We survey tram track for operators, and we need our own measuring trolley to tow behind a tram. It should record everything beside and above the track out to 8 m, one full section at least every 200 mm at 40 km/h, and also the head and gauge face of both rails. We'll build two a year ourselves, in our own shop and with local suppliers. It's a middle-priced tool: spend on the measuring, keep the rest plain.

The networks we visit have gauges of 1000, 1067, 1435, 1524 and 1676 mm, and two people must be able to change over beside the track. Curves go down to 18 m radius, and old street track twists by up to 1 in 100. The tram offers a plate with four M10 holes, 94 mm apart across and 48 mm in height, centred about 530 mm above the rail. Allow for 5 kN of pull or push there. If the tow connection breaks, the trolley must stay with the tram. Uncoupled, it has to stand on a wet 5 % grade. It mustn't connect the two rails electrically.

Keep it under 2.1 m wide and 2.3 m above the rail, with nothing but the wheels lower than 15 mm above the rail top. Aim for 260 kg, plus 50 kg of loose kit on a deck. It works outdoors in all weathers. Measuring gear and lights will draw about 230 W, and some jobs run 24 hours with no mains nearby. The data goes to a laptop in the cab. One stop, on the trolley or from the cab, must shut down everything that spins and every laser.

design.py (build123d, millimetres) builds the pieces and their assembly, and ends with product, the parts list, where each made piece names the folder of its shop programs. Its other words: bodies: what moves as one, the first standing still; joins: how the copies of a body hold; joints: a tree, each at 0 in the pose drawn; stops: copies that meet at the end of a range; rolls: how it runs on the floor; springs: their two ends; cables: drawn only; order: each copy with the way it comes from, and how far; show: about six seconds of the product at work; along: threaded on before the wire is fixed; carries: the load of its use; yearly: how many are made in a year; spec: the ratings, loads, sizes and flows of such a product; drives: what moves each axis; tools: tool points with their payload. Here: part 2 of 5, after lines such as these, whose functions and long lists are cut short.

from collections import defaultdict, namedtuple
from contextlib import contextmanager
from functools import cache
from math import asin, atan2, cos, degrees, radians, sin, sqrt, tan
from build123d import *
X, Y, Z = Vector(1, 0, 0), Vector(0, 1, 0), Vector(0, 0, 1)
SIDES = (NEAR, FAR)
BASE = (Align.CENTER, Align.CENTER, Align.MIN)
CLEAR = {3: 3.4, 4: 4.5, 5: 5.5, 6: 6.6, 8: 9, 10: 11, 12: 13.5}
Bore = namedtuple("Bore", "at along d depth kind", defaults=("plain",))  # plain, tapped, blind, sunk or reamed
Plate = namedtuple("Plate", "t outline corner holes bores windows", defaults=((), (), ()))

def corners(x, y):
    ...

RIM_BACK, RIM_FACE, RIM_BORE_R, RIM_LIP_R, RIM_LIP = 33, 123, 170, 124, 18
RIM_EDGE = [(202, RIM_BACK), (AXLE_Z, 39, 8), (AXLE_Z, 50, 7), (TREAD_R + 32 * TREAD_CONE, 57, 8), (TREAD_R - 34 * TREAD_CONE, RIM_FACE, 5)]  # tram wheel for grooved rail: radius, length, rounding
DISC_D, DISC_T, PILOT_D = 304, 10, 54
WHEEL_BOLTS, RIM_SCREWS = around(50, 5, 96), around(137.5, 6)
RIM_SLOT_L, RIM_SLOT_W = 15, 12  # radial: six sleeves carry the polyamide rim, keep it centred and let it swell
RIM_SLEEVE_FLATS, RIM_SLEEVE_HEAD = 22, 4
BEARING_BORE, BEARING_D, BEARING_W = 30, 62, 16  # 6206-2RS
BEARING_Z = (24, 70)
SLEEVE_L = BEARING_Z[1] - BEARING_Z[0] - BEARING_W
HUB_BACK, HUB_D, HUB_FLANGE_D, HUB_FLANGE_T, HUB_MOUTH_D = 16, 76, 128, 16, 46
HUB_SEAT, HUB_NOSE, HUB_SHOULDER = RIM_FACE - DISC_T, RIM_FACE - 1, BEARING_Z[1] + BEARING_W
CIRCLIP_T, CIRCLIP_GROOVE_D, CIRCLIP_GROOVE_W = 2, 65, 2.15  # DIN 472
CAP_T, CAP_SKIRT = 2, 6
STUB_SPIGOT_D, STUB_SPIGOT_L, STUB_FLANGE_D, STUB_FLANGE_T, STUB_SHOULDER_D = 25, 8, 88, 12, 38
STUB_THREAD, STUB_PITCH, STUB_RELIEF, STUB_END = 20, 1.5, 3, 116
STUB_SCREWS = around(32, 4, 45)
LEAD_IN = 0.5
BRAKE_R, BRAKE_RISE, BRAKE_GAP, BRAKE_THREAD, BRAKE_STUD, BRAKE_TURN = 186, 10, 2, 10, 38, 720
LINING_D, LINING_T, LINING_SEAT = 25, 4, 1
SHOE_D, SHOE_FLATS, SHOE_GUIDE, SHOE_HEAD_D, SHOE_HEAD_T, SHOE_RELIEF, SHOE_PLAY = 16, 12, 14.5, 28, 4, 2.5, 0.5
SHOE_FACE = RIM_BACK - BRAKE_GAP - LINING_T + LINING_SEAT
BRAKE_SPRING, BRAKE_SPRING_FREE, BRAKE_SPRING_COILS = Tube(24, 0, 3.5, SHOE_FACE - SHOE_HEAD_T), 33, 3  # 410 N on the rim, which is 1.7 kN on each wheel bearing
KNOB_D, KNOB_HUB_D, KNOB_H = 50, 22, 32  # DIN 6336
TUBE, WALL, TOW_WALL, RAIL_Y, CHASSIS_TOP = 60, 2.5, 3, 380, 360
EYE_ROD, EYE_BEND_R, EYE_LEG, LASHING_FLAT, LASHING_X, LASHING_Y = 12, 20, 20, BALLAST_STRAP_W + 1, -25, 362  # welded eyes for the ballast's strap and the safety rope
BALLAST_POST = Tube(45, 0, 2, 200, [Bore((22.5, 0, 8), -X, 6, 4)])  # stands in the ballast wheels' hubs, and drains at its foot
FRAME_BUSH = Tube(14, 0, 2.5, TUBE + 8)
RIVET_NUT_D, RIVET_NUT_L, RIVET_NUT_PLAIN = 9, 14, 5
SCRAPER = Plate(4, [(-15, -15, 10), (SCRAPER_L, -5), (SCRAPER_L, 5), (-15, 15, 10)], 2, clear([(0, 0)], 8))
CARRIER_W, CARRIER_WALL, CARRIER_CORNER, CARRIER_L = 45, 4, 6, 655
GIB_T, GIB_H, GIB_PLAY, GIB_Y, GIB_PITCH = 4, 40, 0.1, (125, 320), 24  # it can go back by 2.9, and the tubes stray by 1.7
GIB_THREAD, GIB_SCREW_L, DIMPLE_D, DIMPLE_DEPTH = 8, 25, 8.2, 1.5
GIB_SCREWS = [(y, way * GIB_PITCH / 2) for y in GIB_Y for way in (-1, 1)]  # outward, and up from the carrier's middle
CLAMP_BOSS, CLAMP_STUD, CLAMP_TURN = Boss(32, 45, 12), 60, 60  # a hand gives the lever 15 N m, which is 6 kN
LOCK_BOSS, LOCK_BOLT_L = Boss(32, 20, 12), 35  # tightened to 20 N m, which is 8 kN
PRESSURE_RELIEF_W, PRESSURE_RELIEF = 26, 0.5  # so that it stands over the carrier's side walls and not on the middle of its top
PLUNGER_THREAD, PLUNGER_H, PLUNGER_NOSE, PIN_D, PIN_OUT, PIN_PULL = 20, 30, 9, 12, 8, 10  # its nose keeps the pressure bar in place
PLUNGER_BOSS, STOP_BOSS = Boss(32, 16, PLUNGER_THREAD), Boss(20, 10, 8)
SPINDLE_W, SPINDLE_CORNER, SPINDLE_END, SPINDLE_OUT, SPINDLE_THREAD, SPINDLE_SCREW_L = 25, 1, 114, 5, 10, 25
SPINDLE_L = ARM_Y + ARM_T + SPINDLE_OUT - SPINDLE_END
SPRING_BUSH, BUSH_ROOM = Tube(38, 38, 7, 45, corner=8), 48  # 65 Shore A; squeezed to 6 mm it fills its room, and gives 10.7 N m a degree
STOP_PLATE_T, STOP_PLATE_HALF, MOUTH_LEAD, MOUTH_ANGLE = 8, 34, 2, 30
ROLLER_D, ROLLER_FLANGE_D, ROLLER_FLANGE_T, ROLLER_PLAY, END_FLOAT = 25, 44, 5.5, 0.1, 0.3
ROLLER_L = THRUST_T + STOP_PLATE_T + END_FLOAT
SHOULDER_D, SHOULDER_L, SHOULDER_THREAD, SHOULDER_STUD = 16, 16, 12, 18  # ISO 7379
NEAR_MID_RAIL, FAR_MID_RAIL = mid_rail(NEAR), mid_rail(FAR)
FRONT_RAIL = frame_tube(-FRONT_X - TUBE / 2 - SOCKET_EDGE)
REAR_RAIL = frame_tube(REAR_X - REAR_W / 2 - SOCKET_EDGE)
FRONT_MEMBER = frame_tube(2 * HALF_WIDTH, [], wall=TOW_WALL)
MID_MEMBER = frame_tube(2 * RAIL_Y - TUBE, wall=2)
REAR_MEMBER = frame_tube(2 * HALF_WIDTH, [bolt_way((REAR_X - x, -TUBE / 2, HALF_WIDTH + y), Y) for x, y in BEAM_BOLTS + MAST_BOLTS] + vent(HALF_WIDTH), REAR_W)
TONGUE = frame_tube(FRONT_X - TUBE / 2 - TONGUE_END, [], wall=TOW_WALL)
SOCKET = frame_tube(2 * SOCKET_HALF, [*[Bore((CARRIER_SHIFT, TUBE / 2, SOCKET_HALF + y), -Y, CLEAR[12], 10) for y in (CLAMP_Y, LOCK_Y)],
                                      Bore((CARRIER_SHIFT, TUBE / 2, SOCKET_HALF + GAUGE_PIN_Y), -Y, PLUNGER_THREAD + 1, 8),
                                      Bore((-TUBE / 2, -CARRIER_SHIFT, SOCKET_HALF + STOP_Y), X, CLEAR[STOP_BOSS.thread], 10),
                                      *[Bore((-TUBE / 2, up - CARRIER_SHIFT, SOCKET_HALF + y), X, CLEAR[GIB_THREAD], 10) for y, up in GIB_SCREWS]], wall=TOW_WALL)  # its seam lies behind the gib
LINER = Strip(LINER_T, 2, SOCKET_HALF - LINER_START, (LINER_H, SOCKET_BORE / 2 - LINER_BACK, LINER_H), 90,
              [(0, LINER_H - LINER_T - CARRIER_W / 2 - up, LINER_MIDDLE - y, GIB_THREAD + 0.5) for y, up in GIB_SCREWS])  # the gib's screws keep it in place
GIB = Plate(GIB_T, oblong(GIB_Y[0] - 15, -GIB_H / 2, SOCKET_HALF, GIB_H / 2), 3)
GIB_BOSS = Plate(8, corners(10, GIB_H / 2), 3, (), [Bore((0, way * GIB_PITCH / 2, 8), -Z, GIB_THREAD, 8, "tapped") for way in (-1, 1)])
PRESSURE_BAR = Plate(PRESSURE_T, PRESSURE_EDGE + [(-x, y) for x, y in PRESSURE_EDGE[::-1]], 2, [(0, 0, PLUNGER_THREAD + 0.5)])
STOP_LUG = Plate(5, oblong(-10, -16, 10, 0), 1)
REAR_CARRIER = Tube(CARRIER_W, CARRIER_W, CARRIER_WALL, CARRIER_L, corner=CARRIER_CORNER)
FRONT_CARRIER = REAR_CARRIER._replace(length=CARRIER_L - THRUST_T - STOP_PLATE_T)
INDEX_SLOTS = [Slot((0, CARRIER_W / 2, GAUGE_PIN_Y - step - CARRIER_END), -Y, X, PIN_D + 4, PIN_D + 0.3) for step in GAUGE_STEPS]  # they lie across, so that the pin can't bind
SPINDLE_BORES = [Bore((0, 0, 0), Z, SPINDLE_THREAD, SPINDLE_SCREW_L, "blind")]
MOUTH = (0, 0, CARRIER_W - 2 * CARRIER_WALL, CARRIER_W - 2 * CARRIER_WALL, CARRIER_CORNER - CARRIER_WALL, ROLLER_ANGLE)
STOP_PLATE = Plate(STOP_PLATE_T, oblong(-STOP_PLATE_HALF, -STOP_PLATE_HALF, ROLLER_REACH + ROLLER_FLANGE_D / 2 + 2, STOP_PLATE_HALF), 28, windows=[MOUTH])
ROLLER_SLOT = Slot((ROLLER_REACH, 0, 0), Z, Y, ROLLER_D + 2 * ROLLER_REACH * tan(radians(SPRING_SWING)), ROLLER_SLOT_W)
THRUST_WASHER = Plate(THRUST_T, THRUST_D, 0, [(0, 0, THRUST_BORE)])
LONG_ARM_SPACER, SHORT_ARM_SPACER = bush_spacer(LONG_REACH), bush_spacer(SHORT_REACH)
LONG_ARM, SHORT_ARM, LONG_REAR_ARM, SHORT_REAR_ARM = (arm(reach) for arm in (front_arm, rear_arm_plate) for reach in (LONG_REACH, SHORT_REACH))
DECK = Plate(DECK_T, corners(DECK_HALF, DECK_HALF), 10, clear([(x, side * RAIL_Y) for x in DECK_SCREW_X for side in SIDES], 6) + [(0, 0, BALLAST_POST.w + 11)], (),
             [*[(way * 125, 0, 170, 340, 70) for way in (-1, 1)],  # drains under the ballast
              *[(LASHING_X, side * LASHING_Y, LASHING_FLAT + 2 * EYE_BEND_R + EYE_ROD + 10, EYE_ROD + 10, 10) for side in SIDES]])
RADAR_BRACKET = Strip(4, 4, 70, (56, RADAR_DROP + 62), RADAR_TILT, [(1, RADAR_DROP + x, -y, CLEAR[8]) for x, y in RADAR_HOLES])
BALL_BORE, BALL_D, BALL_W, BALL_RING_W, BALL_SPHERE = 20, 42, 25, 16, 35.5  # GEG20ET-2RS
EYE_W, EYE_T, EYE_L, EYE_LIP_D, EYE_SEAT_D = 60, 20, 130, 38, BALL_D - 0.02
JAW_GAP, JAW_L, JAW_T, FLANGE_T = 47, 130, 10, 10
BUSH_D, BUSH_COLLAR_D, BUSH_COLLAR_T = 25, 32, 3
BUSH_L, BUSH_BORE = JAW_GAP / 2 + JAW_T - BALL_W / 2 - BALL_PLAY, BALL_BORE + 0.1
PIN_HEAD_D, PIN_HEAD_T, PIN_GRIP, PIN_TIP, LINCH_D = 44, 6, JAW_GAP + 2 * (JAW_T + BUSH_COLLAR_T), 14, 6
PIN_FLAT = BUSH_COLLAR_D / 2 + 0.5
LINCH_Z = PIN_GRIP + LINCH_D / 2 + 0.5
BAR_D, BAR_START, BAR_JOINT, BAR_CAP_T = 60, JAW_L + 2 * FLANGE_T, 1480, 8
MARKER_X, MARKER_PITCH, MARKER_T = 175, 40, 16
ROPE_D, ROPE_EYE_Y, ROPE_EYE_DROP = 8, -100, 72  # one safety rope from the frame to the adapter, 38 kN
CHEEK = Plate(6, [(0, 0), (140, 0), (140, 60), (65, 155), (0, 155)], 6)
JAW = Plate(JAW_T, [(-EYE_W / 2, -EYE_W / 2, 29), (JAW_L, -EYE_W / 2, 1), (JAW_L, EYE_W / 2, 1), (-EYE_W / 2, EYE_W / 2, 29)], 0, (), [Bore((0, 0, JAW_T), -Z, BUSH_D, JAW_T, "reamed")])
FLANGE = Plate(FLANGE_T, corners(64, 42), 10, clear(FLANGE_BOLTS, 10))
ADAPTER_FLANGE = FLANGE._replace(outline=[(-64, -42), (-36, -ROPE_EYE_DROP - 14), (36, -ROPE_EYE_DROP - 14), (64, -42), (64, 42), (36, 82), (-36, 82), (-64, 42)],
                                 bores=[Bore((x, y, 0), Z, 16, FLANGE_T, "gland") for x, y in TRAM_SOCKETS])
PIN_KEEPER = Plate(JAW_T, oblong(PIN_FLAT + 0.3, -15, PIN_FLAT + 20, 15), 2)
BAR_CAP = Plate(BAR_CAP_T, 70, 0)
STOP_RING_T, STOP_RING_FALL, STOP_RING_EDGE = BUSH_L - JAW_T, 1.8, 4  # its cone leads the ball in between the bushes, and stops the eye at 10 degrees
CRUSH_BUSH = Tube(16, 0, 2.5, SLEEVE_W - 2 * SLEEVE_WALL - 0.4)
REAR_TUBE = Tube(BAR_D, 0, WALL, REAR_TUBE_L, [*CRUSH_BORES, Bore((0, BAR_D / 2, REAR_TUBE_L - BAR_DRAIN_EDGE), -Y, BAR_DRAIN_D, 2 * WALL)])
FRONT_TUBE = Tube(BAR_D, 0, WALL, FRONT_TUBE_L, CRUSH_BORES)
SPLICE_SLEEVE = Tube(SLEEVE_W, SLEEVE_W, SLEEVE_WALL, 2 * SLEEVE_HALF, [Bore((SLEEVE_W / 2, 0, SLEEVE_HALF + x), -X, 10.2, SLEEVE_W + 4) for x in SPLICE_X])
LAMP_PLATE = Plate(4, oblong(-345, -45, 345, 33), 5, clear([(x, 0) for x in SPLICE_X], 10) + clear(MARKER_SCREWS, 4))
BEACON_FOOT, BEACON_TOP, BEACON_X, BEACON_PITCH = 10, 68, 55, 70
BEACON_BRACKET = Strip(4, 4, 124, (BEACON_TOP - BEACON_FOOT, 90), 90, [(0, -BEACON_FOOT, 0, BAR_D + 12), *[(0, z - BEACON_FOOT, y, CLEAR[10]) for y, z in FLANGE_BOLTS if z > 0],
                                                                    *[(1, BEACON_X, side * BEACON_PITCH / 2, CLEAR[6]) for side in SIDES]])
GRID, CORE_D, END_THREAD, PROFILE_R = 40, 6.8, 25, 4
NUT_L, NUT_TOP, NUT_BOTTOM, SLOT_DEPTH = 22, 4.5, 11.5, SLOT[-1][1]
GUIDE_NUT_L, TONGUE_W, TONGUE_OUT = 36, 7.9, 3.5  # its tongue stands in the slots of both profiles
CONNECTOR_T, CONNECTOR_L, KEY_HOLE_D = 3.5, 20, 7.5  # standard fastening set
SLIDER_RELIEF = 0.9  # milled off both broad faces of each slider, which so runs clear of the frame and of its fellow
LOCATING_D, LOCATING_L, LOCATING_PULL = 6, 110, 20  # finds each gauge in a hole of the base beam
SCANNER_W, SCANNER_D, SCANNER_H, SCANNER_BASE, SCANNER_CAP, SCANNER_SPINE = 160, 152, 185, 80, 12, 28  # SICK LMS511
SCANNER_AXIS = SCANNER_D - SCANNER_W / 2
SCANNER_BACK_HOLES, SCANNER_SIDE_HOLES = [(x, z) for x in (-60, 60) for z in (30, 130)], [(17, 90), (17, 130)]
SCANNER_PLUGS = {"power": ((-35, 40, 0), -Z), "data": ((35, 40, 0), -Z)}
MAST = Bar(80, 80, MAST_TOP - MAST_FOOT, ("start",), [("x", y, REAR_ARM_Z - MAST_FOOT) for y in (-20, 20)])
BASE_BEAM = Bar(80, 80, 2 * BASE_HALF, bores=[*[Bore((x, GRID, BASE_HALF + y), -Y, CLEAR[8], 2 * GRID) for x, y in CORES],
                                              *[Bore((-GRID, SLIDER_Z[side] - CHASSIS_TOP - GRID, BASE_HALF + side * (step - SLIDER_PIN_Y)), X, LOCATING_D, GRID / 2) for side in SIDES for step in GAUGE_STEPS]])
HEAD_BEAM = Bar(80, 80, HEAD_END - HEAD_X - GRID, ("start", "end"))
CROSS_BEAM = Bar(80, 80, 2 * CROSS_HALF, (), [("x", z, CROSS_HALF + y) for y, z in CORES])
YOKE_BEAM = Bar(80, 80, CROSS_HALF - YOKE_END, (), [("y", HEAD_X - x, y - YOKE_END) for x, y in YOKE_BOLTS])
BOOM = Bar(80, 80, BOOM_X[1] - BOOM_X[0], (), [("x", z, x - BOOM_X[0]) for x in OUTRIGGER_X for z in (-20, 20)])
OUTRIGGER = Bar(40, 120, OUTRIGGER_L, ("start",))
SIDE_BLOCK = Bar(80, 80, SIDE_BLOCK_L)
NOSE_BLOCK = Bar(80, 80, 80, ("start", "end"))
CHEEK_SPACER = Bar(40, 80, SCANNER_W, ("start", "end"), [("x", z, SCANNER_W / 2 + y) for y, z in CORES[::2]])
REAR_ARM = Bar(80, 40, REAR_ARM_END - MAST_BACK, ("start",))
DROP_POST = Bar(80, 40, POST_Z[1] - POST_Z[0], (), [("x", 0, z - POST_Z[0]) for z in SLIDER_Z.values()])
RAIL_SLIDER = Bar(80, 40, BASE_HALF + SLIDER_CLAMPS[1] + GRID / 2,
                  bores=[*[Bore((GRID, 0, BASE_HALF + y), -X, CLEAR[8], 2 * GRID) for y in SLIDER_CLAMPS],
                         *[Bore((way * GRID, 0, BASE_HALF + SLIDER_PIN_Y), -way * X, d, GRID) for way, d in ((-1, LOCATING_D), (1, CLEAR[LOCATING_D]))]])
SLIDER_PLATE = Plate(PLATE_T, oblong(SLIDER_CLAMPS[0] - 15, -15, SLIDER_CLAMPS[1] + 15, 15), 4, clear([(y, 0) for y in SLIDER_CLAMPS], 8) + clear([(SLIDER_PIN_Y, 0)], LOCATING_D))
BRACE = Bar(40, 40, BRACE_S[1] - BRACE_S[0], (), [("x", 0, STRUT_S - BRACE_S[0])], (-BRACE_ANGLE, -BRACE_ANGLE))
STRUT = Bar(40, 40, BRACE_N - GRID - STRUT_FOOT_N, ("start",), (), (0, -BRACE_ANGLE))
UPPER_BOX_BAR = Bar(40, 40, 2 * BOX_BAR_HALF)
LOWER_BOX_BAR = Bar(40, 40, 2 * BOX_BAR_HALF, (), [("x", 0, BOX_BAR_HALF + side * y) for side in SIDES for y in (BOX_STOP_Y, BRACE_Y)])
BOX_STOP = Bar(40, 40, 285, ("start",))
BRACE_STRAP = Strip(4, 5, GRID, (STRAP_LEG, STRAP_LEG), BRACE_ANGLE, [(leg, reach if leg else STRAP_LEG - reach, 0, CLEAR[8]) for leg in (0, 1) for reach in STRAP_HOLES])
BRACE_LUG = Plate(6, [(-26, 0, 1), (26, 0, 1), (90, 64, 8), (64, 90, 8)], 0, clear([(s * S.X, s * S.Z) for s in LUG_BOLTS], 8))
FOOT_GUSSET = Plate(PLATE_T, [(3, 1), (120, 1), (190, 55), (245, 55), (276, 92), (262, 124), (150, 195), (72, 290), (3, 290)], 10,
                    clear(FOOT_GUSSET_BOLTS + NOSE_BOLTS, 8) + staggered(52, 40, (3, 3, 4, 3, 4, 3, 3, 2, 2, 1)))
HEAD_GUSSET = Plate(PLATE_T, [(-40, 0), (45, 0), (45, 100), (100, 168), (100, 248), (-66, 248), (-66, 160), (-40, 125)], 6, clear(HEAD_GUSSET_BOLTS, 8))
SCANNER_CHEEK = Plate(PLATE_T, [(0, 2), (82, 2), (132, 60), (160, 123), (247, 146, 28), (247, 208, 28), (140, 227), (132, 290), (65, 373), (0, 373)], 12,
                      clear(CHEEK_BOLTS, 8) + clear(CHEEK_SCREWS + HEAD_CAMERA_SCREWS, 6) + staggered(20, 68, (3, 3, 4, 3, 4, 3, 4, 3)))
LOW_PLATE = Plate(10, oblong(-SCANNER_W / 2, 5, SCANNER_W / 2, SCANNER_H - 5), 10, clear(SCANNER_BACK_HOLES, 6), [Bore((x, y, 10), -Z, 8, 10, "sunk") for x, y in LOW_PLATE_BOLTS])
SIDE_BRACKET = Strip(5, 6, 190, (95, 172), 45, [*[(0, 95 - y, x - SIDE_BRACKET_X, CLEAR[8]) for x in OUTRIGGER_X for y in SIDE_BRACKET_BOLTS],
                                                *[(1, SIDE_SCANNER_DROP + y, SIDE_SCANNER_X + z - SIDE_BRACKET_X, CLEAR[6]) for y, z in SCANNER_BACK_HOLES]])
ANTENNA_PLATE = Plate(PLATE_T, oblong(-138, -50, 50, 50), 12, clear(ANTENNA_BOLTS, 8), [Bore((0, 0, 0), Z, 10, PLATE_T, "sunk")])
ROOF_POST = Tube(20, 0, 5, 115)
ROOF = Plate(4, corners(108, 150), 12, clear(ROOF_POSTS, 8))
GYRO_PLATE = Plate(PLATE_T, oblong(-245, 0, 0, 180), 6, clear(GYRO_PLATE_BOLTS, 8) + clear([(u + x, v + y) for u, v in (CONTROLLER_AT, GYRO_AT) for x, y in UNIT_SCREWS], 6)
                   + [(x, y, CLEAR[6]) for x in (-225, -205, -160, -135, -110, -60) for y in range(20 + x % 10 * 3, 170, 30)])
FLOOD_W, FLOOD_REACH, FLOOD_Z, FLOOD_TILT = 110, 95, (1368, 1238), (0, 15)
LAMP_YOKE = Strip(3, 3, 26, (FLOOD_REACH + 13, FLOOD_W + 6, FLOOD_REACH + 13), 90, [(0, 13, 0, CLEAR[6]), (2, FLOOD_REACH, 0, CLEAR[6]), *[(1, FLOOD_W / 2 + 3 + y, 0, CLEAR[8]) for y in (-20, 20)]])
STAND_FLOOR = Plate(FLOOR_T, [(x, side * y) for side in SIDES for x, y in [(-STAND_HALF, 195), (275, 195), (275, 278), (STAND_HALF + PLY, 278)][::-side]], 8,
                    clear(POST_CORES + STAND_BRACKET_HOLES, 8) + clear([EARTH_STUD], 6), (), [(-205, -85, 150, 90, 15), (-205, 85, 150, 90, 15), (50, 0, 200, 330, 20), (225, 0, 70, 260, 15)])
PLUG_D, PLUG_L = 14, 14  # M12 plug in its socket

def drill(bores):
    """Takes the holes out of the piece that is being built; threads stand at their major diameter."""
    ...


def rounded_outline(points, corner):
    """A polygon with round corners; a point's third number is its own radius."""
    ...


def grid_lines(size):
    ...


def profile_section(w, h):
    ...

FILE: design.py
def bar_bores(bar):
    ends = [(0, Z) if end == "start" else (bar.length, -Z) for end in bar.tapped]
    threads = [Bore((x, y, z), along, 8, END_THREAD, "core") for z, along in ends for x in grid_lines(bar.w) for y in grid_lines(bar.h)]
    short = SLOT_DEPTH - 0.5  # a key's hole ends in the slot opposite
    return [Bore((bar.w / 2, off, z), -X, KEY_HOLE_D, bar.w - short) if axis == "x" else Bore((off, bar.h / 2, z), -Y, KEY_HOLE_D, bar.h - short) for axis, off, z in bar.cross] + [*bar.bores, *threads]


def slotted_bar(bar):
    with BuildPart() as piece:
        over = [bar.w * bool(mitre) for mitre in bar.mitres]
        extrude(Plane.XY.offset(-over[0]) * profile_section(bar.w, bar.h), bar.length + sum(over))
        for z, mitre, keep in zip((0, bar.length), bar.mitres, (Keep.TOP, Keep.BOTTOM)):
            if mitre:
                split(bisect_by=Plane((0, 0, z), z_dir=(-tan(radians(mitre)), 0, 1)), keep=keep)
        drill(bar_bores(bar))
    return piece.part


def tube_corner(tube):
    return tube.corner or 2 * tube.wall


def sawn_tube(tube):
    with BuildPart() as piece:
        with BuildSketch():
            if tube.h:
                RectangleRounded(tube.w, tube.h, tube_corner(tube))
                RectangleRounded(tube.w - 2 * tube.wall, tube.h - 2 * tube.wall, tube_corner(tube) - tube.wall, mode=Mode.SUBTRACT)
            else:
                Circle(tube.w / 2)
                Circle(tube.w / 2 - tube.wall, mode=Mode.SUBTRACT)
        extrude(amount=tube.length)
        drill(tube.bores)
    return piece.part


def plate_blank(plate):
    """The flat shape with its cut holes and windows; an outline that is one number is a disc's diameter."""
    with BuildSketch() as blank:
        if isinstance(plate.outline, list):
            add(rounded_outline(plate.outline, plate.corner))
        else:
            Circle(plate.outline / 2)
        for d in {hole[2] for hole in plate.holes}:
            with Locations(*[hole[:2] for hole in plate.holes if hole[2] == d]):
                Circle(d / 2, mode=Mode.SUBTRACT)
        for x, y, length, width, radius, *turn in plate.windows:
            with Locations((x, y)):
                RectangleRounded(length, width, radius, *turn, mode=Mode.SUBTRACT)
    return blank.sketch


def flat_plate(plate):
    with BuildPart() as piece:
        extrude(plate_blank(plate), plate.t, dir=Z)
        drill(plate.bores)
    return piece.part


def strip_legs(strip):
    """The start of each leg on the outer face, its direction and its inward normal. The first bend's corner is the origin."""
    start, legs = -strip.legs[0] * X, []
    for k, length in enumerate(strip.legs):
        way, inward = (v.rotate(Axis.Y, -k * strip.angle) for v in (X, Z))
        legs.append((start, way, inward))
        start = start + way * length
    return legs


def bent_strip(strip):
    legs = strip_legs(strip)
    bend = strip.radius + strip.t
    end = legs[-1][0] + legs[-1][1] * strip.legs[-1]
    outer = [(p.X, p.Z, bend * bool(k)) for k, (p, _, _) in enumerate(legs)] + [(end.X, end.Z, 0)]
    inner = [p + (inward + way * tan(radians(strip.angle / 2)) * bool(k)) * strip.t for k, (p, way, inward) in enumerate(legs)] + [end + legs[-1][2] * strip.t]
    inner = [(p.X, p.Z, strip.radius * (0 < k < len(legs))) for k, p in enumerate(inner)]
    with BuildPart() as piece:
        extrude(Plane.XZ * rounded_outline(outer + inner[::-1], 0), strip.width / 2, both=True)
        drill([Bore(legs[leg][0] + legs[leg][1] * along + Y * across, legs[leg][2], d, strip.t) for leg, along, across, d in strip.holes])
    return piece.part


def turned_piece(section, bores=()):
    """Revolves (radius, z) about the z axis."""
    with BuildPart() as piece:
        revolve(Plane.XZ * rounded_outline(section, 0), Axis.Z)
        drill(bores)
    return piece.part


def ring_section(bore, d, length, edge=LEAD_IN):
    return [(bore / 2, 0), (d / 2 - edge, 0), (d / 2, edge), (d / 2, length - edge), (d / 2 - edge, length), (bore / 2, length)]


def plugs(sockets, d=PLUG_D):
    for at, way in sockets:
        with Locations(Plane(at, z_dir=way)):
            Cylinder(d / 2, PLUG_L, align=BASE)


def cased_unit(case, edge=5):
    middle = [sum(p[k] for p in case.holes) / len(case.holes) for k in (0, 1)]
    reach, spread = (max(p[k] for p in case.holes) - middle[k] + case.screw + 2 for k in (0, 1))
    with BuildPart() as unit:
        Box(case.length, case.width, case.height, align=BASE)
        fillet(unit.edges().filter_by(Axis.Z), edge + 1)
        fillet(unit.faces().sort_by(Axis.Z)[-1].edges(), edge)
        with BuildSketch():
            with Locations(tuple(middle)):
                RectangleRounded(2 * reach, max(2 * spread, 26), 4)
        extrude(amount=4)
        drill([Bore((x, y, 0), Z, CLEAR[case.screw], 4) for x, y in case.holes])
        plugs(case.sockets)
    return unit.part


# ---------------------------------------------------------------- chassis

def make_near_mid_rail():
    return sawn_tube(NEAR_MID_RAIL)


def make_far_mid_rail():
    return sawn_tube(FAR_MID_RAIL)


def make_front_rail():
    return sawn_tube(FRONT_RAIL)


def make_rear_rail():
    return sawn_tube(REAR_RAIL)


def make_front_member():
    return sawn_tube(FRONT_MEMBER)


def make_mid_member():
    return sawn_tube(MID_MEMBER)


def make_rear_member():
    return sawn_tube(REAR_MEMBER)


def make_tongue():
    return sawn_tube(TONGUE)


def make_gauge_socket():
    return sawn_tube(SOCKET)


def tube_plug(tube):
    """Keeps the rain out."""
    # Its ribs, which stand 0.5 over the bore, are drawn as a plain skirt
    with BuildPart() as plug:
        with BuildSketch():
            RectangleRounded(tube.w, tube.h, 2 * tube.wall)
        extrude(amount=2.5)
        with BuildSketch():
            RectangleRounded(tube.w - 2 * tube.wall, tube.h - 2 * tube.wall, tube.wall)
            RectangleRounded(tube.w - 2 * tube.wall - 5, tube.h - 2 * tube.wall - 5, 1, mode=Mode.SUBTRACT)
        extrude(amount=-14)
    return plug.part


def make_frame_plug():
    return tube_plug(FRONT_MEMBER)


def make_rear_plug():
    return tube_plug(REAR_MEMBER)


def make_frame_bush():
    return sawn_tube(FRAME_BUSH)


def make_ballast_post():
    return sawn_tube(BALLAST_POST)


def bent_eye(flat=0):
    """A staple of round bar that stands on both ends; webbing lies on the flat between its bends."""
    half = flat / 2 + EYE_BEND_R
    with BuildPart() as piece:
        with BuildLine(Plane.XZ):
            for way in (-1, 1):
                Line((way * half, 0), (way * half, EYE_LEG))
                CenterArc((way * flat / 2, EYE_LEG), EYE_BEND_R, 90, -way * 90)
            if flat:
                Line((-flat / 2, EYE_LEG + EYE_BEND_R), (flat / 2, EYE_LEG + EYE_BEND_R))
        with BuildSketch():
            with Locations((-half, 0)):
                Circle(EYE_ROD / 2)
        sweep()
    return piece.part


def make_lashing_eye():
    return bent_eye(LASHING_FLAT)


def make_frame_eye():
    return bent_eye()


def make_rope_eye():
    return bent_eye()


def make_radar_bracket():
    return bent_strip(RADAR_BRACKET)


def threaded_boss(boss):
    return turned_piece(ring_section(boss.thread, boss.d, boss.height, 1))


def make_clamp_boss():
    return threaded_boss(CLAMP_BOSS)


def make_lock_boss():
    return threaded_boss(LOCK_BOSS)


def make_gib_boss():
    return flat_plate(GIB_BOSS)


def make_plunger_boss():
    return threaded_boss(PLUNGER_BOSS)


def make_stop_boss():
    return threaded_boss(STOP_BOSS)


def make_rivet_nut():
    # The flush collar and the bulge that forms under the wall are left out
    return turned_piece([(3, -RIVET_NUT_L), (RIVET_NUT_D / 2, -RIVET_NUT_L), (RIVET_NUT_D / 2, 0), (3.1, 0), (3.1, -RIVET_NUT_PLAIN), (3, -RIVET_NUT_PLAIN)])


def make_hitch_cheek():
    return flat_plate(CHEEK)


def make_brace_lug():
    return flat_plate(BRACE_LUG)


def make_stand_floor():
    return flat_plate(STAND_FLOOR)


def make_deck():
    return flat_plate(DECK)


def make_side_block():
    return slotted_bar(SIDE_BLOCK)


def make_flange_scraper():
    return flat_plate(SCRAPER)


# ---------------------------------------------------------------- gauge slides and wheels

def make_socket_liner():
    return bent_strip(LINER)


def make_gib():
    """The tips of its screws stand in the dimples."""
    with BuildPart() as piece:
        add(flat_plate(GIB))
        drill([Bore((y, up, GIB_T), -Z, DIMPLE_D, DIMPLE_DEPTH) for y, up in GIB_SCREWS])
    return piece.part


def make_pressure_bar():
    with BuildPart() as piece:
        add(flat_plate(PRESSURE_BAR))
        Box(PRESSURE_RELIEF_W, CARRIER_L, PRESSURE_RELIEF, align=BASE, mode=Mode.SUBTRACT)
    return piece.part


def make_stop_lug():
    return flat_plate(STOP_LUG)


def slot_outline(slot):
    return Plane(slot.at, x_dir=slot.along, z_dir=slot.into) * SlotOverall(slot.length, slot.width, mode=Mode.PRIVATE)


def slotted_carrier(tube):
    outlines = [slot_outline(slot) for slot in INDEX_SLOTS]
    with BuildPart() as piece:
        add(sawn_tube(tube))
        for slot, outline in zip(INDEX_SLOTS, outlines):
            extrude(outline, tube.wall, dir=slot.into, mode=Mode.SUBTRACT)
    return piece.part


def make_rear_carrier():
    return slotted_carrier(REAR_CARRIER)


def make_front_carrier():
    return slotted_carrier(FRONT_CARRIER)


def make_spindle():
    with BuildPart() as piece:
        with BuildSketch():
            RectangleRounded(SPINDLE_W, SPINDLE_W, SPINDLE_CORNER)
        extrude(amount=SPINDLE_L)
        drill(SPINDLE_BORES)
    return piece.part


def make_stop_plate():
    """Its window goes on from the carrier's bore, and leads the bushes in."""
    slot = slot_outline(ROLLER_SLOT)
    with BuildPart() as piece:
        add(flat_plate(STOP_PLATE))
        extrude(slot, STOP_PLATE_T, dir=Z, mode=Mode.SUBTRACT)
        with BuildSketch(Plane.XY.offset(STOP_PLATE_T - MOUTH_LEAD)):
            RectangleRounded(*MOUTH[2:])
        extrude(amount=MOUTH_LEAD, taper=-MOUTH_ANGLE, mode=Mode.SUBTRACT)
    return piece.part


ROLLER_BORE_R, ROLLER_TOP = (SHOULDER_D + ROLLER_PLAY) / 2, ROLLER_L + ROLLER_FLANGE_T
ROLLER_SECTION = [(ROLLER_BORE_R, 0), (ROLLER_D / 2 - LEAD_IN, 0), (ROLLER_D / 2, LEAD_IN), (ROLLER_D / 2, ROLLER_L), (ROLLER_FLANGE_D / 2, ROLLER_L), (ROLLER_FLANGE_D / 2, ROLLER_TOP), (ROLLER_BORE_R, ROLLER_TOP)]


def make_stop_roller():
    return turned_piece(ROLLER_SECTION)


def make_thrust_washer():
    return flat_plate(THRUST_WASHER)


def make_long_arm_spacer():
    return sawn_tube(LONG_ARM_SPACER)


def make_short_arm_spacer():
    return sawn_tube(SHORT_ARM_SPACER)


def make_spring_bush():
    return sawn_tube(SPRING_BUSH)


def make_long_arm():
    return flat_plate(LONG_ARM)


def make_short_arm():
    return flat_plate(SHORT_ARM)


def make_long_rear_arm():
    return flat_plate(LONG_REAR_ARM)


def make_short_rear_arm():
    return flat_plate(SHORT_REAR_ARM)


SHOE_CORE_R, SHOE_BACK = BRAKE_THREAD / 2 - 1.1, SHOE_FACE - SHOE_HEAD_T
SHOE_SECTION = [(0, -BRAKE_STUD), (SHOE_CORE_R, -BRAKE_STUD), (BRAKE_THREAD / 2, 1.1 - BRAKE_STUD), (BRAKE_THREAD / 2, -SHOE_GUIDE - SHOE_RELIEF), (SHOE_CORE_R, -SHOE_GUIDE - SHOE_RELIEF),
                (SHOE_CORE_R, -SHOE_GUIDE), (SHOE_D / 2 - LEAD_IN, -SHOE_GUIDE), (SHOE_D / 2, LEAD_IN - SHOE_GUIDE), (SHOE_D / 2, SHOE_BACK), (SHOE_HEAD_D / 2, SHOE_BACK), (SHOE_HEAD_D / 2, SHOE_FACE), (0, SHOE_FACE)]
LINING_RECESS = Bore((0, 0, SHOE_FACE), -Z, LINING_D + 0.2, LINING_SEAT)
BRAKE_LINING = Plate(LINING_T, LINING_D, 0)


def make_brake_shoe():
    """Drawn off, it seats on the arm with the shoulders of its flats, at z = 0."""
    with BuildPart() as piece:
        add(turned_piece(SHOE_SECTION, [LINING_RECESS]))
        with Locations(*[(0, way * (SHOE_FLATS + SHOE_D) / 2, -SHOE_GUIDE) for way in (-1, 1)]):
            Box(SHOE_D, SHOE_D, SHOE_GUIDE, align=BASE, mode=Mode.SUBTRACT)
    return piece.part


def make_brake_lining():
    return flat_plate(BRAKE_LINING)


def make_brake_spring():
    return sawn_tube(BRAKE_SPRING)


KNOB_BORES = [Bore((0, 0, 0), Z, BRAKE_THREAD, KNOB_H - 7)]


def make_brake_knob():
    with BuildPart() as piece:
        add(turned_piece([(0, 0), (KNOB_HUB_D / 2, 0), (KNOB_HUB_D / 2, KNOB_H / 2 - 2), (KNOB_D / 2, KNOB_H / 2 + 1), (KNOB_D / 2, KNOB_H, 3), (0, KNOB_H)], KNOB_BORES))
        with PolarLocations(KNOB_D / 2 + 2, 7):
            Cylinder(7, KNOB_H, align=BASE, mode=Mode.SUBTRACT)
    return piece.part


SEAT_R, SPIGOT_R, RELIEF_R = (BEARING_BORE - 0.01) / 2, (STUB_SPIGOT_D - 0.03) / 2, STUB_THREAD / 2 - 1.2
SEAT_END = HUB_SHOULDER - 1
STUB_SECTION = [(0, -STUB_SPIGOT_L), (SPIGOT_R - 1, -STUB_SPIGOT_L), (SPIGOT_R, 1 - STUB_SPIGOT_L), (SPIGOT_R, 0), (STUB_FLANGE_D / 2, 0), (STUB_FLANGE_D / 2, STUB_FLANGE_T - 1),
                (STUB_FLANGE_D / 2 - 1, STUB_FLANGE_T), (STUB_SHOULDER_D / 2 + 3, STUB_FLANGE_T), (STUB_SHOULDER_D / 2, STUB_FLANGE_T + 3), (STUB_SHOULDER_D / 2, BEARING_Z[0]), (SEAT_R, BEARING_Z[0]),
                (SEAT_R, SEAT_END - 1), (SEAT_R - 1, SEAT_END), (RELIEF_R, SEAT_END), (RELIEF_R, SEAT_END + STUB_RELIEF), (STUB_THREAD / 2, SEAT_END + STUB_RELIEF),
                (STUB_THREAD / 2, STUB_END - 1.2), (RELIEF_R, STUB_END), (0, STUB_END)]
STUB_BORES = [Bore((x, y, 0), Z, 10, STUB_FLANGE_T, "tapped") for x, y in STUB_SCREWS]


def make_stub_axle():
    return turned_piece(STUB_SECTION, STUB_BORES)


PILOT_R, HUB_FLANGE_Z, GROOVE_Z = (PILOT_D - 0.04) / 2, HUB_SEAT - HUB_FLANGE_T, BEARING_Z[0] - CIRCLIP_GROOVE_W
HUB_BORE_R = (BEARING_D - 0.03) / 2  # 62 N7: the outer rings turn with the hub, between its shoulder and the circlip
HUB_SECTION = [(BEARING_D / 2 + 1, HUB_BACK), (HUB_D / 2 - 1, HUB_BACK), (HUB_D / 2, HUB_BACK + 1), (HUB_D / 2, HUB_FLANGE_Z - 3), (HUB_D / 2 + 3, HUB_FLANGE_Z), (HUB_FLANGE_D / 2 - 1, HUB_FLANGE_Z),
               (HUB_FLANGE_D / 2, HUB_FLANGE_Z + 1), (HUB_FLANGE_D / 2, HUB_SEAT), (PILOT_R, HUB_SEAT), (PILOT_R, HUB_NOSE - 1), (PILOT_R - 1, HUB_NOSE), (HUB_MOUTH_D / 2 + LEAD_IN, HUB_NOSE),
               (HUB_MOUTH_D / 2, HUB_NOSE - LEAD_IN), (HUB_MOUTH_D / 2, HUB_SHOULDER), (HUB_BORE_R, HUB_SHOULDER), (HUB_BORE_R, BEARING_Z[0]), (CIRCLIP_GROOVE_D / 2, BEARING_Z[0]),
               (CIRCLIP_GROOVE_D / 2, GROOVE_Z), (HUB_BORE_R, GROOVE_Z), (HUB_BORE_R, HUB_BACK + 1)]
HUB_BORES = [Bore((x, y, HUB_SEAT), -Z, 10, HUB_FLANGE_T, "tapped") for x, y in WHEEL_BOLTS]


def make_hub():
    return turned_piece(HUB_SECTION, HUB_BORES)


INNER_SLEEVE_SECTION = ring_section(BEARING_BORE + 0.2, STUB_SHOULDER_D, SLEEVE_L)
OUTER_SLEEVE_SECTION = ring_section(BEARING_D - 6, BEARING_D - 0.3, SLEEVE_L)


def make_inner_sleeve():
    return turned_piece(INNER_SLEEVE_SECTION)


def make_outer_sleeve():
    return turned_piece(OUTER_SLEEVE_SECTION)


SKIRT_R = (HUB_MOUTH_D + 0.08) / 2
CAP_SECTION = [(0, 0), (SKIRT_R - 3, 0), (SKIRT_R - 3, -CAP_SKIRT), (SKIRT_R - LEAD_IN, -CAP_SKIRT), (SKIRT_R, LEAD_IN - CAP_SKIRT), (SKIRT_R, 0), (PILOT_D / 2 - 0.5, 0),
               (PILOT_D / 2 - 0.5, CAP_T - 1), (PILOT_D / 2 - 1.5, CAP_T), (0, CAP_T)]


def make_hub_cap():
    return turned_piece(CAP_SECTION)


DISC_BORES = [Bore((x, y, DISC_T), -Z, d, DISC_T, "sunk") for d, points in ((10, WHEEL_BOLTS), (6, RIM_SCREWS)) for x, y in points]
DISC_PLAY = 0.1


def make_wheel_disc():
    with BuildPart() as piece:
        with BuildSketch():
            Circle((DISC_D - DISC_PLAY) / 2)
            Circle(PILOT_D / 2, mode=Mode.SUBTRACT)
        extrude(amount=DISC_T)
        drill(DISC_BORES)
    return piece.part


RIM_LIP_Z = HUB_SEAT - RIM_LIP
RIM_SECTION = [(RIM_BORE_R, RIM_BACK), *RIM_EDGE, (DISC_D / 2, RIM_FACE), (DISC_D / 2, HUB_SEAT), (RIM_LIP_R, HUB_SEAT), (RIM_LIP_R, RIM_LIP_Z), (RIM_BORE_R, RIM_LIP_Z)]


def rim_slots():
    with BuildSketch() as slots:
        for x, y in RIM_SCREWS:
            with Locations((x, y)):
                SlotOverall(RIM_SLOT_L, RIM_SLOT_W, rotation=degrees(atan2(y, x)))
    return slots.sketch


def make_wheel_rim():
    with BuildPart() as piece:
        add(turned_piece(RIM_SECTION))
        extrude(Plane.XY.offset(RIM_LIP_Z) * rim_slots(), RIM_LIP, dir=Z, mode=Mode.SUBTRACT)
    return piece.part


RIM_SLEEVE_R = (RIM_SLOT_W - 0.1) / 2
RIM_SLEEVE_SECTION = [(0, RIM_LIP), (RIM_SLEEVE_R - LEAD_IN, RIM_LIP), (RIM_SLEEVE_R, RIM_LIP - LEAD_IN), (RIM_SLEEVE_R, 0), (0, 0)]
RIM_SLEEVE_BORES = [Bore((0, 0, RIM_LIP), -Z, 6, RIM_LIP + RIM_SLEEVE_HEAD, "tapped")]


def make_rim_sleeve():
    """The screw draws it against the disc, metal on metal; its head holds the rim's lip."""
    with BuildPart() as piece:
        add(turned_piece(RIM_SLEEVE_SECTION))
        with BuildSketch():
            RegularPolygon(RIM_SLEEVE_FLATS / 2, 6, major_radius=False)
        extrude(amount=-RIM_SLEEVE_HEAD)
        drill(RIM_SLEEVE_BORES)
    return piece.part


def race(play=0):
    """The line between a bearing's rings, which dips into the inner raceway."""
    return [(20 + play, 4 + play), (18.5 + play, 6 + play), (18.5 + play, BEARING_W - 6 - play), (20 + play, BEARING_W - 4 - play)]


def make_bearing_inner_ring():
    return turned_piece([(BEARING_BORE / 2 + 1, 0), (20, 0), *race(), (20, BEARING_W), (BEARING_BORE / 2 + 1, BEARING_W), (BEARING_BORE / 2, BEARING_W - 1), (BEARING_BORE / 2, 1)])


def make_bearing_outer_ring():
    """With its balls, and its seals, which stand back from the faces."""
    outer = BEARING_D / 2
    return turned_piece([(20.04, 0.5), (27, 0.5), (27, 0), (outer - 1, 0), (outer, 1), (outer, BEARING_W - 1), (outer - 1, BEARING_W), (27, BEARING_W), (27, BEARING_W - 0.5), (20.04, BEARING_W - 0.5),
                         *race(0.04)[::-1]])


def make_circlip():
    with BuildPart() as piece:
        with BuildSketch():
            Circle(CIRCLIP_GROOVE_D / 2)
            Circle(27.5, mode=Mode.SUBTRACT)
            with Locations((30, 0)):
                Rectangle(12, 14, mode=Mode.SUBTRACT)
            with Locations((28.2, 9.5), (28.2, -9.5)):
                Circle(1, mode=Mode.SUBTRACT)
        extrude(amount=CIRCLIP_T)
    return piece.part


def make_clamp_lever():
    with BuildPart() as piece:
        Cylinder(6, CLAMP_STUD, align=BASE)
        with Locations((0, 0, CLAMP_STUD)):
            Cone(11, 13, 32, align=BASE)
        with BuildSketch(Plane((0, 0, CLAMP_STUD), x_dir=X, z_dir=-Y)):
            add(rounded_outline([(0, 12), (92, 44), (90, 54), (0, 30)], 3))
        extrude(amount=8, both=True)
    return piece.part


def make_plunger_body():
    with BuildPart() as piece:
        with BuildSketch(Plane.XY.offset(PLUNGER_BOSS.height)):
            RegularPolygon(12, 6, major_radius=False)
        extrude(amount=PLUNGER_H - PLUNGER_BOSS.height)
        with Locations((0, 0, -PLUNGER_NOSE)):
            Cylinder(PLUNGER_THREAD / 2, PLUNGER_H + PLUNGER_NOSE, align=BASE)
        drill([Bore((0, 0, z), Z, d + 0.06, length) for z, d, length in ((-PLUNGER_NOSE, PIN_D, 10 + PLUNGER_NOSE), (10, 15, 4 + PIN_PULL), (14, 8, PLUNGER_H))])
    return piece.part

def make_gauge_pin():
    """The plunger's pin and knob; a spring inside the unit pushes it into the carrier."""
    tip, r = -PLUNGER_NOSE - PIN_OUT, PIN_D / 2
    return turned_piece([(0, tip), (r - 1, tip), (r, tip + 1), (r, 10), (7.5, 10), (7.5, 14), (4, 14), (4, PLUNGER_H + 0.5), (11, PLUNGER_H + 0.5), (11, PLUNGER_H + 10), (17, PLUNGER_H + 14),
                         (17, PLUNGER_H + 22, 4), (0, PLUNGER_H + 24)])


# ---------------------------------------------------------------- hitches and drawbar

def eye_outline():
    with BuildSketch() as outline:
        Circle(EYE_W / 2)
        Rectangle(EYE_L, EYE_W, align=(Align.MIN, Align.CENTER))
    return outline.sketch


def make_hitch_eye():
    with BuildPart() as piece:
        extrude(eye_outline(), EYE_T / 2, both=True)
        drill([Bore((0, 0, EYE_T / 2), -Z, EYE_SEAT_D, (EYE_T + BALL_RING_W) / 2), Bore((0, 0, EYE_T / 2), -Z, EYE_LIP_D, EYE_T)])
        chamfer(piece.faces().sort_by(Axis.Z)[-1].inner_wires().sort_by(SortBy.LENGTH)[-1].edges(), LEAD_IN)
    return piece.part


def make_ball_outer_ring():
    with BuildPart() as piece:
        Cylinder(BALL_D / 2, BALL_RING_W)
        Sphere(BALL_SPHERE / 2 + 0.03, mode=Mode.SUBTRACT)
    return piece.part


def make_ball_inner_ring():
    with BuildPart() as piece:
        Sphere(BALL_SPHERE / 2)
        Box(BALL_D, BALL_D, BALL_W, mode=Mode.INTERSECT)
        Cylinder(BALL_BORE / 2, BALL_D, mode=Mode.SUBTRACT)
    return piece.part


def make_clevis_jaw():
    return flat_plate(JAW)


def make_tube_flange():
    return flat_plate(FLANGE)


def make_clevis_flange():
    return flat_plate(FLANGE)


def make_adapter_flange():
    return flat_plate(ADAPTER_FLANGE)


TRAM_SOCKET_L = 34


def make_tram_socket():
    with BuildPart() as piece:
        add(turned_piece([(0, -FLANGE_T), (8, -FLANGE_T), (8, 4), (10, 4), (10, 22), (7, 24), (7, TRAM_SOCKET_L), (0, TRAM_SOCKET_L)]))
        with BuildSketch():
            RegularPolygon(11, 6, major_radius=False)
        extrude(amount=4)
    return piece.part


STOP_RING_SECTION = [(BUSH_D / 2, STOP_RING_T), (EYE_W / 2 - STOP_RING_EDGE, STOP_RING_T - STOP_RING_FALL), (EYE_W / 2, STOP_RING_T - STOP_RING_FALL - STOP_RING_EDGE), (EYE_W / 2, 0), (BUSH_D / 2, 0)]


def make_stop_ring():
    return turned_piece(STOP_RING_SECTION)


BUSH_R = (BUSH_D + 0.07) / 2
BUSH_SECTION = [(BUSH_BORE / 2 + LEAD_IN, -BUSH_L), (BUSH_R - LEAD_IN, -BUSH_L), (BUSH_R, LEAD_IN - BUSH_L), (BUSH_R, 0), (BUSH_COLLAR_D / 2, 0), (BUSH_COLLAR_D / 2, BUSH_COLLAR_T),
                (BUSH_BORE / 2, BUSH_COLLAR_T), (BUSH_BORE / 2, LEAD_IN - BUSH_L)]


def make_hitch_bush():
    return turned_piece(BUSH_SECTION)


PIN_R = (BALL_BORE - 0.1) / 2  # 0.15 of play in the bushes, which close by 0.05 as they are pressed in
PIN_SECTION = [(0, -PIN_GRIP - PIN_TIP), (PIN_R - 2, -PIN_GRIP - PIN_TIP), (PIN_R, 2 - PIN_GRIP - PIN_TIP), (PIN_R, 0), (PIN_HEAD_D / 2, 0), (PIN_HEAD_D / 2, PIN_HEAD_T - 1), (PIN_HEAD_D / 2 - 1, PIN_HEAD_T), (0, PIN_HEAD_T)]
PIN_BORES = [Bore((0, BALL_BORE / 2, -LINCH_Z), -Y, LINCH_D + 0.2, BALL_BORE + 3)]


def make_hitch_pin():
    with BuildPart() as piece:
        add(turned_piece(PIN_SECTION, PIN_BORES))
        split(bisect_by=Plane.YZ.offset(PIN_FLAT), keep=Keep.BOTTOM)
    return piece.part


def make_pin_keeper():
    return flat_plate(PIN_KEEPER)


def make_linch_pin():
    """Its sprung ring lies beside the hitch pin."""
    with BuildPart() as piece:
        Cylinder(LINCH_D / 2, 40, rotation=(90, 0, 0))
        with Locations((0, 16, -4)):
            Box(10, 10, 14)
        with Locations((0, 34, -8)):
            Torus(18, 1.5)
    return piece.part


def make_rear_tube():
    return sawn_tube(REAR_TUBE)


def make_front_tube():
    return sawn_tube(FRONT_TUBE)


def make_crush_bush():
    return sawn_tube(CRUSH_BUSH)


def make_tube_cap():
    return flat_plate(BAR_CAP)


def make_splice_sleeve():
    return sawn_tube(SPLICE_SLEEVE)


def make_lamp_plate():
    return flat_plate(LAMP_PLATE)


def make_beacon_bracket():
    return bent_strip(BEACON_BRACKET)


BEACON_BORES = [Bore((0, side * BEACON_PITCH / 2, 0), Z, 6, 14) for side in SIDES]
BEACON_PLUG = ((-57, 0, 18), -X)


def make_beacon_base():
    with BuildPart() as piece:
        add(turned_piece([(0, 0), (58, 0, 3), (60, 48, 4), (0, 48)], BEACON_BORES))
        plugs([BEACON_PLUG])
    return piece.part


def make_beacon_dome():
    ribs = [p for z in range(60, 110, 8) for p in ((53 - (z - 48) / 30, z), (54.5 - (z - 46) / 30, z + 2), (53 - (z - 44) / 30, z + 4))]  # the lens's rings
    return turned_piece([(50, 48), (53, 48), *ribs, (50, 138, 22), (0, 142), (0, 139), (47, 135, 19)])


MARKER_BORES = [Bore((way * MARKER_PITCH / 2, 0, 0), Z, 4, 9) for way in (-1, 1)]


def make_marker_lamp():
    with BuildPart() as piece:
        with BuildSketch():
            SlotOverall(66, 34)
        extrude(amount=MARKER_T)
        fillet(piece.faces().sort_by(Axis.Z)[-1].edges(), 6)
        drill(MARKER_BORES)
    return piece.part


def make_cable_tie():
    """Round the drawbar, the leads that lie on it and the rope under it."""
    with BuildPart() as piece:
        with BuildSketch():
            for grow, mode in ((1.3, Mode.ADD), (0, Mode.SUBTRACT)):
                Circle(BAR_D / 2 + grow, mode=mode)
            with Locations((0, BAR_D / 2)):
                RectangleRounded(38.6, 32.6, 9.3)
                RectangleRounded(36, 30, 8, mode=Mode.SUBTRACT)
            with Locations((0, -BAR_D / 2)):
                RectangleRounded(ROPE_D + 4.6, 2 * ROPE_D + 3.6, 5.3)
                RectangleRounded(ROPE_D + 2, 2 * ROPE_D + 1, 4, mode=Mode.SUBTRACT)
            Circle(BAR_D / 2, mode=Mode.SUBTRACT)
        extrude(amount=7)
    return piece.part


def tie_band(points, width=5):
    """A tie drawn round a profile and the leads beside it."""
    with BuildPart() as piece:
        with BuildSketch():
            hull = add(rounded_outline(points, PROFILE_R))
            offset(amount=1.2)
            add(hull, mode=Mode.SUBTRACT)
        extrude(amount=width)
    return piece.part


def make_near_brace_tie():
    return tie_band([*corners(GRID / 2, GRID / 2), (-36, 2), (-36, -10)])


def make_far_brace_tie():
    return tie_band([*corners(GRID / 2, GRID / 2)[:3], (11, 39), (2, 39), (-36, 10), (-36, -2)])


def make_frame_tie():
    """Round the rear sockets and the radar's lead"""
    (left, low), *others = corners(TUBE, TUBE / 2)
    return tie_band([(left, low), (-8, low - 8), (8, low - 8), *others])


def make_mast_tie():
    return tie_band([*corners(GRID, GRID), (-63, 38), (-63, -21)])


COIL_HOLDER_SCREW = 22


def make_coil_holder():
    """Its strap goes round the spare length of the mains lead."""
    with BuildPart() as piece:
        with BuildSketch(Plane.YZ):
            with Locations((-8, 42)):
                RectangleRounded(50, 84, 10)
                RectangleRounded(46, 80, 8, mode=Mode.SUBTRACT)
        extrude(amount=8, both=True)
        with Locations((COIL_HOLDER_SCREW / 2, 0, 0)):
            Box(COIL_HOLDER_SCREW + 24, 24, 4, align=BASE)
        drill([Bore((COIL_HOLDER_SCREW, 0, 0), Z, CLEAR[8], 4)])
    return piece.part


# ---------------------------------------------------------------- mast, head and braces

def make_mast():
    return slotted_bar(MAST)


def make_base_beam():
    return slotted_bar(BASE_BEAM)


def make_head_beam():
    return slotted_bar(HEAD_BEAM)


def make_cross_beam():
    return slotted_bar(CROSS_BEAM)


def make_yoke_beam():
    return slotted_bar(YOKE_BEAM)


def make_boom():
    return slotted_bar(BOOM)


def make_outrigger():
    return slotted_bar(OUTRIGGER)


def make_nose_block():
    return slotted_bar(NOSE_BLOCK)


def make_cheek_spacer():
    return slotted_bar(CHEEK_SPACER)


def make_rear_arm():
    return slotted_bar(REAR_ARM)


def make_drop_post():
    return slotted_bar(DROP_POST)


def make_rail_slider():
    with BuildPart() as piece:
        add(slotted_bar(RAIL_SLIDER))
        for way in (Y, -Y):
            split(bisect_by=Plane(way * (RAIL_SLIDER.h / 2 - SLIDER_RELIEF), z_dir=way), keep=Keep.BOTTOM)
    return piece.part


def make_slider_plate():
    return flat_plate(SLIDER_PLATE)


def make_locating_pin():
    """Its shoulder lies on z = 0."""
    # The sprung ball at its tip, which catches behind the slot's floor, is left out
    r = (LOCATING_D - 0.04) / 2
    return turned_piece([(0, -LOCATING_L), (r - 1, -LOCATING_L), (r, 1 - LOCATING_L), (r, 0), (6, 0), (5, 12), (10, 16), (10, 22, 2), (0, 22)])


def make_brace():
    return slotted_bar(BRACE)


def make_strut():
    return slotted_bar(STRUT)


def make_upper_box_bar():
    return slotted_bar(UPPER_BOX_BAR)


def make_lower_box_bar():
    return slotted_bar(LOWER_BOX_BAR)


def make_box_stop():
    return slotted_bar(BOX_STOP)


def make_brace_strap():
    return bent_strip(BRACE_STRAP)


def make_foot_gusset():
    return flat_plate(FOOT_GUSSET)


def make_head_gusset():
    return flat_plate(HEAD_GUSSET)


def make_scanner_cheek():
    return flat_plate(SCANNER_CHEEK)


def make_low_scanner_plate():
    return flat_plate(LOW_PLATE)


def make_side_scanner_bracket():
    return bent_strip(SIDE_BRACKET)


def make_antenna_plate():
    return flat_plate(ANTENNA_PLATE)


def make_roof_post():
    return sawn_tube(ROOF_POST)


def make_roof():
    return flat_plate(ROOF)


def make_gyroscope_plate():
    return flat_plate(GYRO_PLATE)


def make_lamp_yoke():
    return bent_strip(LAMP_YOKE)


BRACKET_T, BRACKET_HOLES = 4, {40: (20,), 80: (60,), 160: (60, 130)}


def make_angle_bracket(size):
    """Die-cast, with a rib on each side; the legs lie along x and z."""
    with BuildPart() as piece:
        with BuildSketch(Plane.XZ):
            Polygon((0, 0), (size, 0), (size, BRACKET_T + 1), (BRACKET_T + 1, size), (0, size), align=None)
        extrude(amount=GRID / 2 - 0.5, both=True)
        with Locations((BRACKET_T, 0, BRACKET_T)):
            Box(size, GRID - 8, size, align=(Align.MIN, Align.CENTER, Align.MIN), mode=Mode.SUBTRACT)
        drill([Bore(leg * reach, into, CLEAR[8], BRACKET_T) for leg, into in ((X, Z), (Z, X)) for reach in BRACKET_HOLES[size]])
    return piece.part


NUT_SECTION = [(-9, -NUT_TOP), (-9, -8), (-5.8, -NUT_BOTTOM), (5.8, -NUT_BOTTOM), (9, -8), (9, -NUT_TOP)]


def make_slot_nut():
    """Its origin lies in the profile's face, x along the slot."""
    # The sprung ball in its back, which keeps it where it is pushed, is left out
    with BuildPart() as piece:
        with BuildSketch(Plane.YZ):
            Polygon(*NUT_SECTION, align=None)
        extrude(amount=NUT_L / 2, both=True)
        drill([Bore((0, 0, 0), -Z, 8, NUT_BOTTOM)])
    return piece.part


def make_guide_nut():
    """A long slot nut with a tongue on each side of its thread."""
    with BuildPart() as piece:
        with BuildSketch(Plane.YZ):
            Polygon(*NUT_SECTION, align=None)
        extrude(amount=GUIDE_NUT_L / 2, both=True)
        with Locations(*[(way * (GUIDE_NUT_L / 2 - 6), 0, -NUT_TOP) for way in (-1, 1)]):
            Box(12, TONGUE_W, NUT_TOP + TONGUE_OUT, align=BASE)
        drill([Bore((0, 0, 0), -Z, 8, NUT_BOTTOM)])
    return piece.part


def make_connector_plate():
    """Lies on the lips of a slot, under the connector screw's head."""
    return flat_plate(Plate(CONNECTOR_T, corners(NUT_L / 2, 9), 2, [(0, 0, 8.4)]))


def make_connector_screw():
    return make_button_screw(8, CONNECTOR_L)


# ---------------------------------------------------------------- sensors and lamps

def scanner_plan(inset=0):
    """The D of a scanner's end: its back lies on y = 0."""
    with BuildSketch() as plan:
        with Locations((0, SCANNER_AXIS)):
            Circle(SCANNER_W / 2 - inset, arc_size=180, align=(Align.CENTER, Align.MIN))
        Rectangle(SCANNER_W - 2 * inset, SCANNER_AXIS, align=(Align.CENTER, Align.MIN))
    return plan.sketch


SCANNER_BORES = [*[Bore((x, 0, z), Y, 6, 14) for x, z in SCANNER_BACK_HOLES], *[Bore((side * SCANNER_W / 2, y, z), -side * X, 6, 14) for side in SIDES for y, z in SCANNER_SIDE_HOLES]]
WINDOW_H = SCANNER_H - SCANNER_CAP - SCANNER_BASE
SCANNER_SEAMS = (12, SCANNER_H - 8)  # of the plug cover and the cap
ROTOR_SECTION = [(0, 40), (25, 40), (25, 62), (6, 62), (6, SCANNER_BASE + 4), (32, SCANNER_BASE + 4), (32, SCANNER_BASE + 80), (0, SCANNER_BASE + 80)]
WINDOW_WAIST = [(0, 2), (30, 9), (70, 16), (WINDOW_H, 2)]  # height, and how far the hood stands in from the housing


def scanner_opening():
    """What the hood fills, seen from the side; the spine runs round into the cap."""
    return Plane.YZ * rounded_outline([(SCANNER_SPINE, SCANNER_BASE), (SCANNER_W, SCANNER_BASE), (SCANNER_W, SCANNER_BASE + WINDOW_H), (SCANNER_SPINE, SCANNER_BASE + WINDOW_H, 20)], 0)


def make_scanner_housing():
    with BuildPart() as piece:
        extrude(scanner_plan(), SCANNER_H, dir=Z)
        fillet(piece.edges().group_by(Axis.Z)[0] + piece.edges().group_by(Axis.Z)[-1], 5)
        extrude(scanner_opening(), SCANNER_W, both=True, mode=Mode.SUBTRACT)
        for z in SCANNER_SEAMS:
            with BuildSketch(Plane.XY.offset(z)):
                add(scanner_plan(-1))
                add(scanner_plan(1), mode=Mode.SUBTRACT)
            extrude(amount=1.5, mode=Mode.SUBTRACT)
        with Locations((0, SCANNER_AXIS, 39.9)):
            Cylinder(25.5, 22.2, align=BASE, mode=Mode.SUBTRACT)
            Cylinder(6.03, SCANNER_BASE, align=BASE, mode=Mode.SUBTRACT)
        drill(SCANNER_BORES)
        plugs(SCANNER_PLUGS.values())
    return piece.part


def make_scanner_window():
    """The dark hood narrows to a waist, and flares out to the cap."""
    with BuildPart() as piece:
        for wall, mode in ((0, Mode.ADD), (3, Mode.SUBTRACT)):
            loft([Plane.XY.offset(SCANNER_BASE + z) * scanner_plan(inset + wall) for z, inset in WINDOW_WAIST], mode=mode)
        extrude(scanner_opening(), SCANNER_W, both=True, mode=Mode.INTERSECT)
    return piece.part


def make_scanner_mirror():
    """Motor rotor, shaft and 45 degree mirror."""
    with BuildPart() as piece:
        add(turned_piece(ROTOR_SECTION))
        split(bisect_by=Plane((0, 0, SCANNER_BASE + WINDOW_H / 2), z_dir=(0, -1, -1)))
    return piece.part


FLOOD_BORES = [Bore((0, side * FLOOD_W / 2, 0), -side * Y, 6, 16) for side in SIDES]
FLOOD_PLUG = ((-5, 0, -35), -Z)


def make_floodlight():
    with BuildPart() as piece:
        for x, width, height in ((20, FLOOD_W - 4, 68), (62, 148, 104)):
            with BuildSketch(Plane.YZ.offset(x)):
                RectangleRounded(width, height, 6)
        loft()
        with BuildSketch(Plane.YZ.offset(62)):
            RectangleRounded(156, 112, 8)
        extrude(amount=23)
        with BuildSketch(Plane.YZ.offset(85)):
            RectangleRounded(136, 92, 5)
        extrude(amount=-8, mode=Mode.SUBTRACT)
        with Locations((85, 0, 54)):  # visor
            Box(16, 140, 3, align=(Align.MIN, Align.CENTER, Align.CENTER))
        with BuildSketch(Plane.YZ.offset(72)):  # seam of the bezel
            RectangleRounded(158, 114, 9)
            RectangleRounded(154, 110, 7, mode=Mode.SUBTRACT)
        extrude(amount=1.5, mode=Mode.SUBTRACT)
        with Locations((-2.5, 0, 0)):
            Box(45, FLOOD_W, 70)
        with Locations(*[(-25, y, 0) for y in range(-40, 41, 16)]):  # cooling ribs
            Box(16, 7, 70, mode=Mode.SUBTRACT)
        drill(FLOOD_BORES)
        plugs([FLOOD_PLUG])
    return piece.part


def make_floodlight_glass():
    with BuildPart() as piece:
        with BuildSketch(Plane.YZ.offset(77)):
            RectangleRounded(136, 92, 5)
        extrude(amount=4)
        with Locations(*[(81, 0, z) for z in range(-36, 37, 12)]):  # spreader ribs
            Box(2.5, 124, 2.5, rotation=(0, 45, 0))
    return piece.part
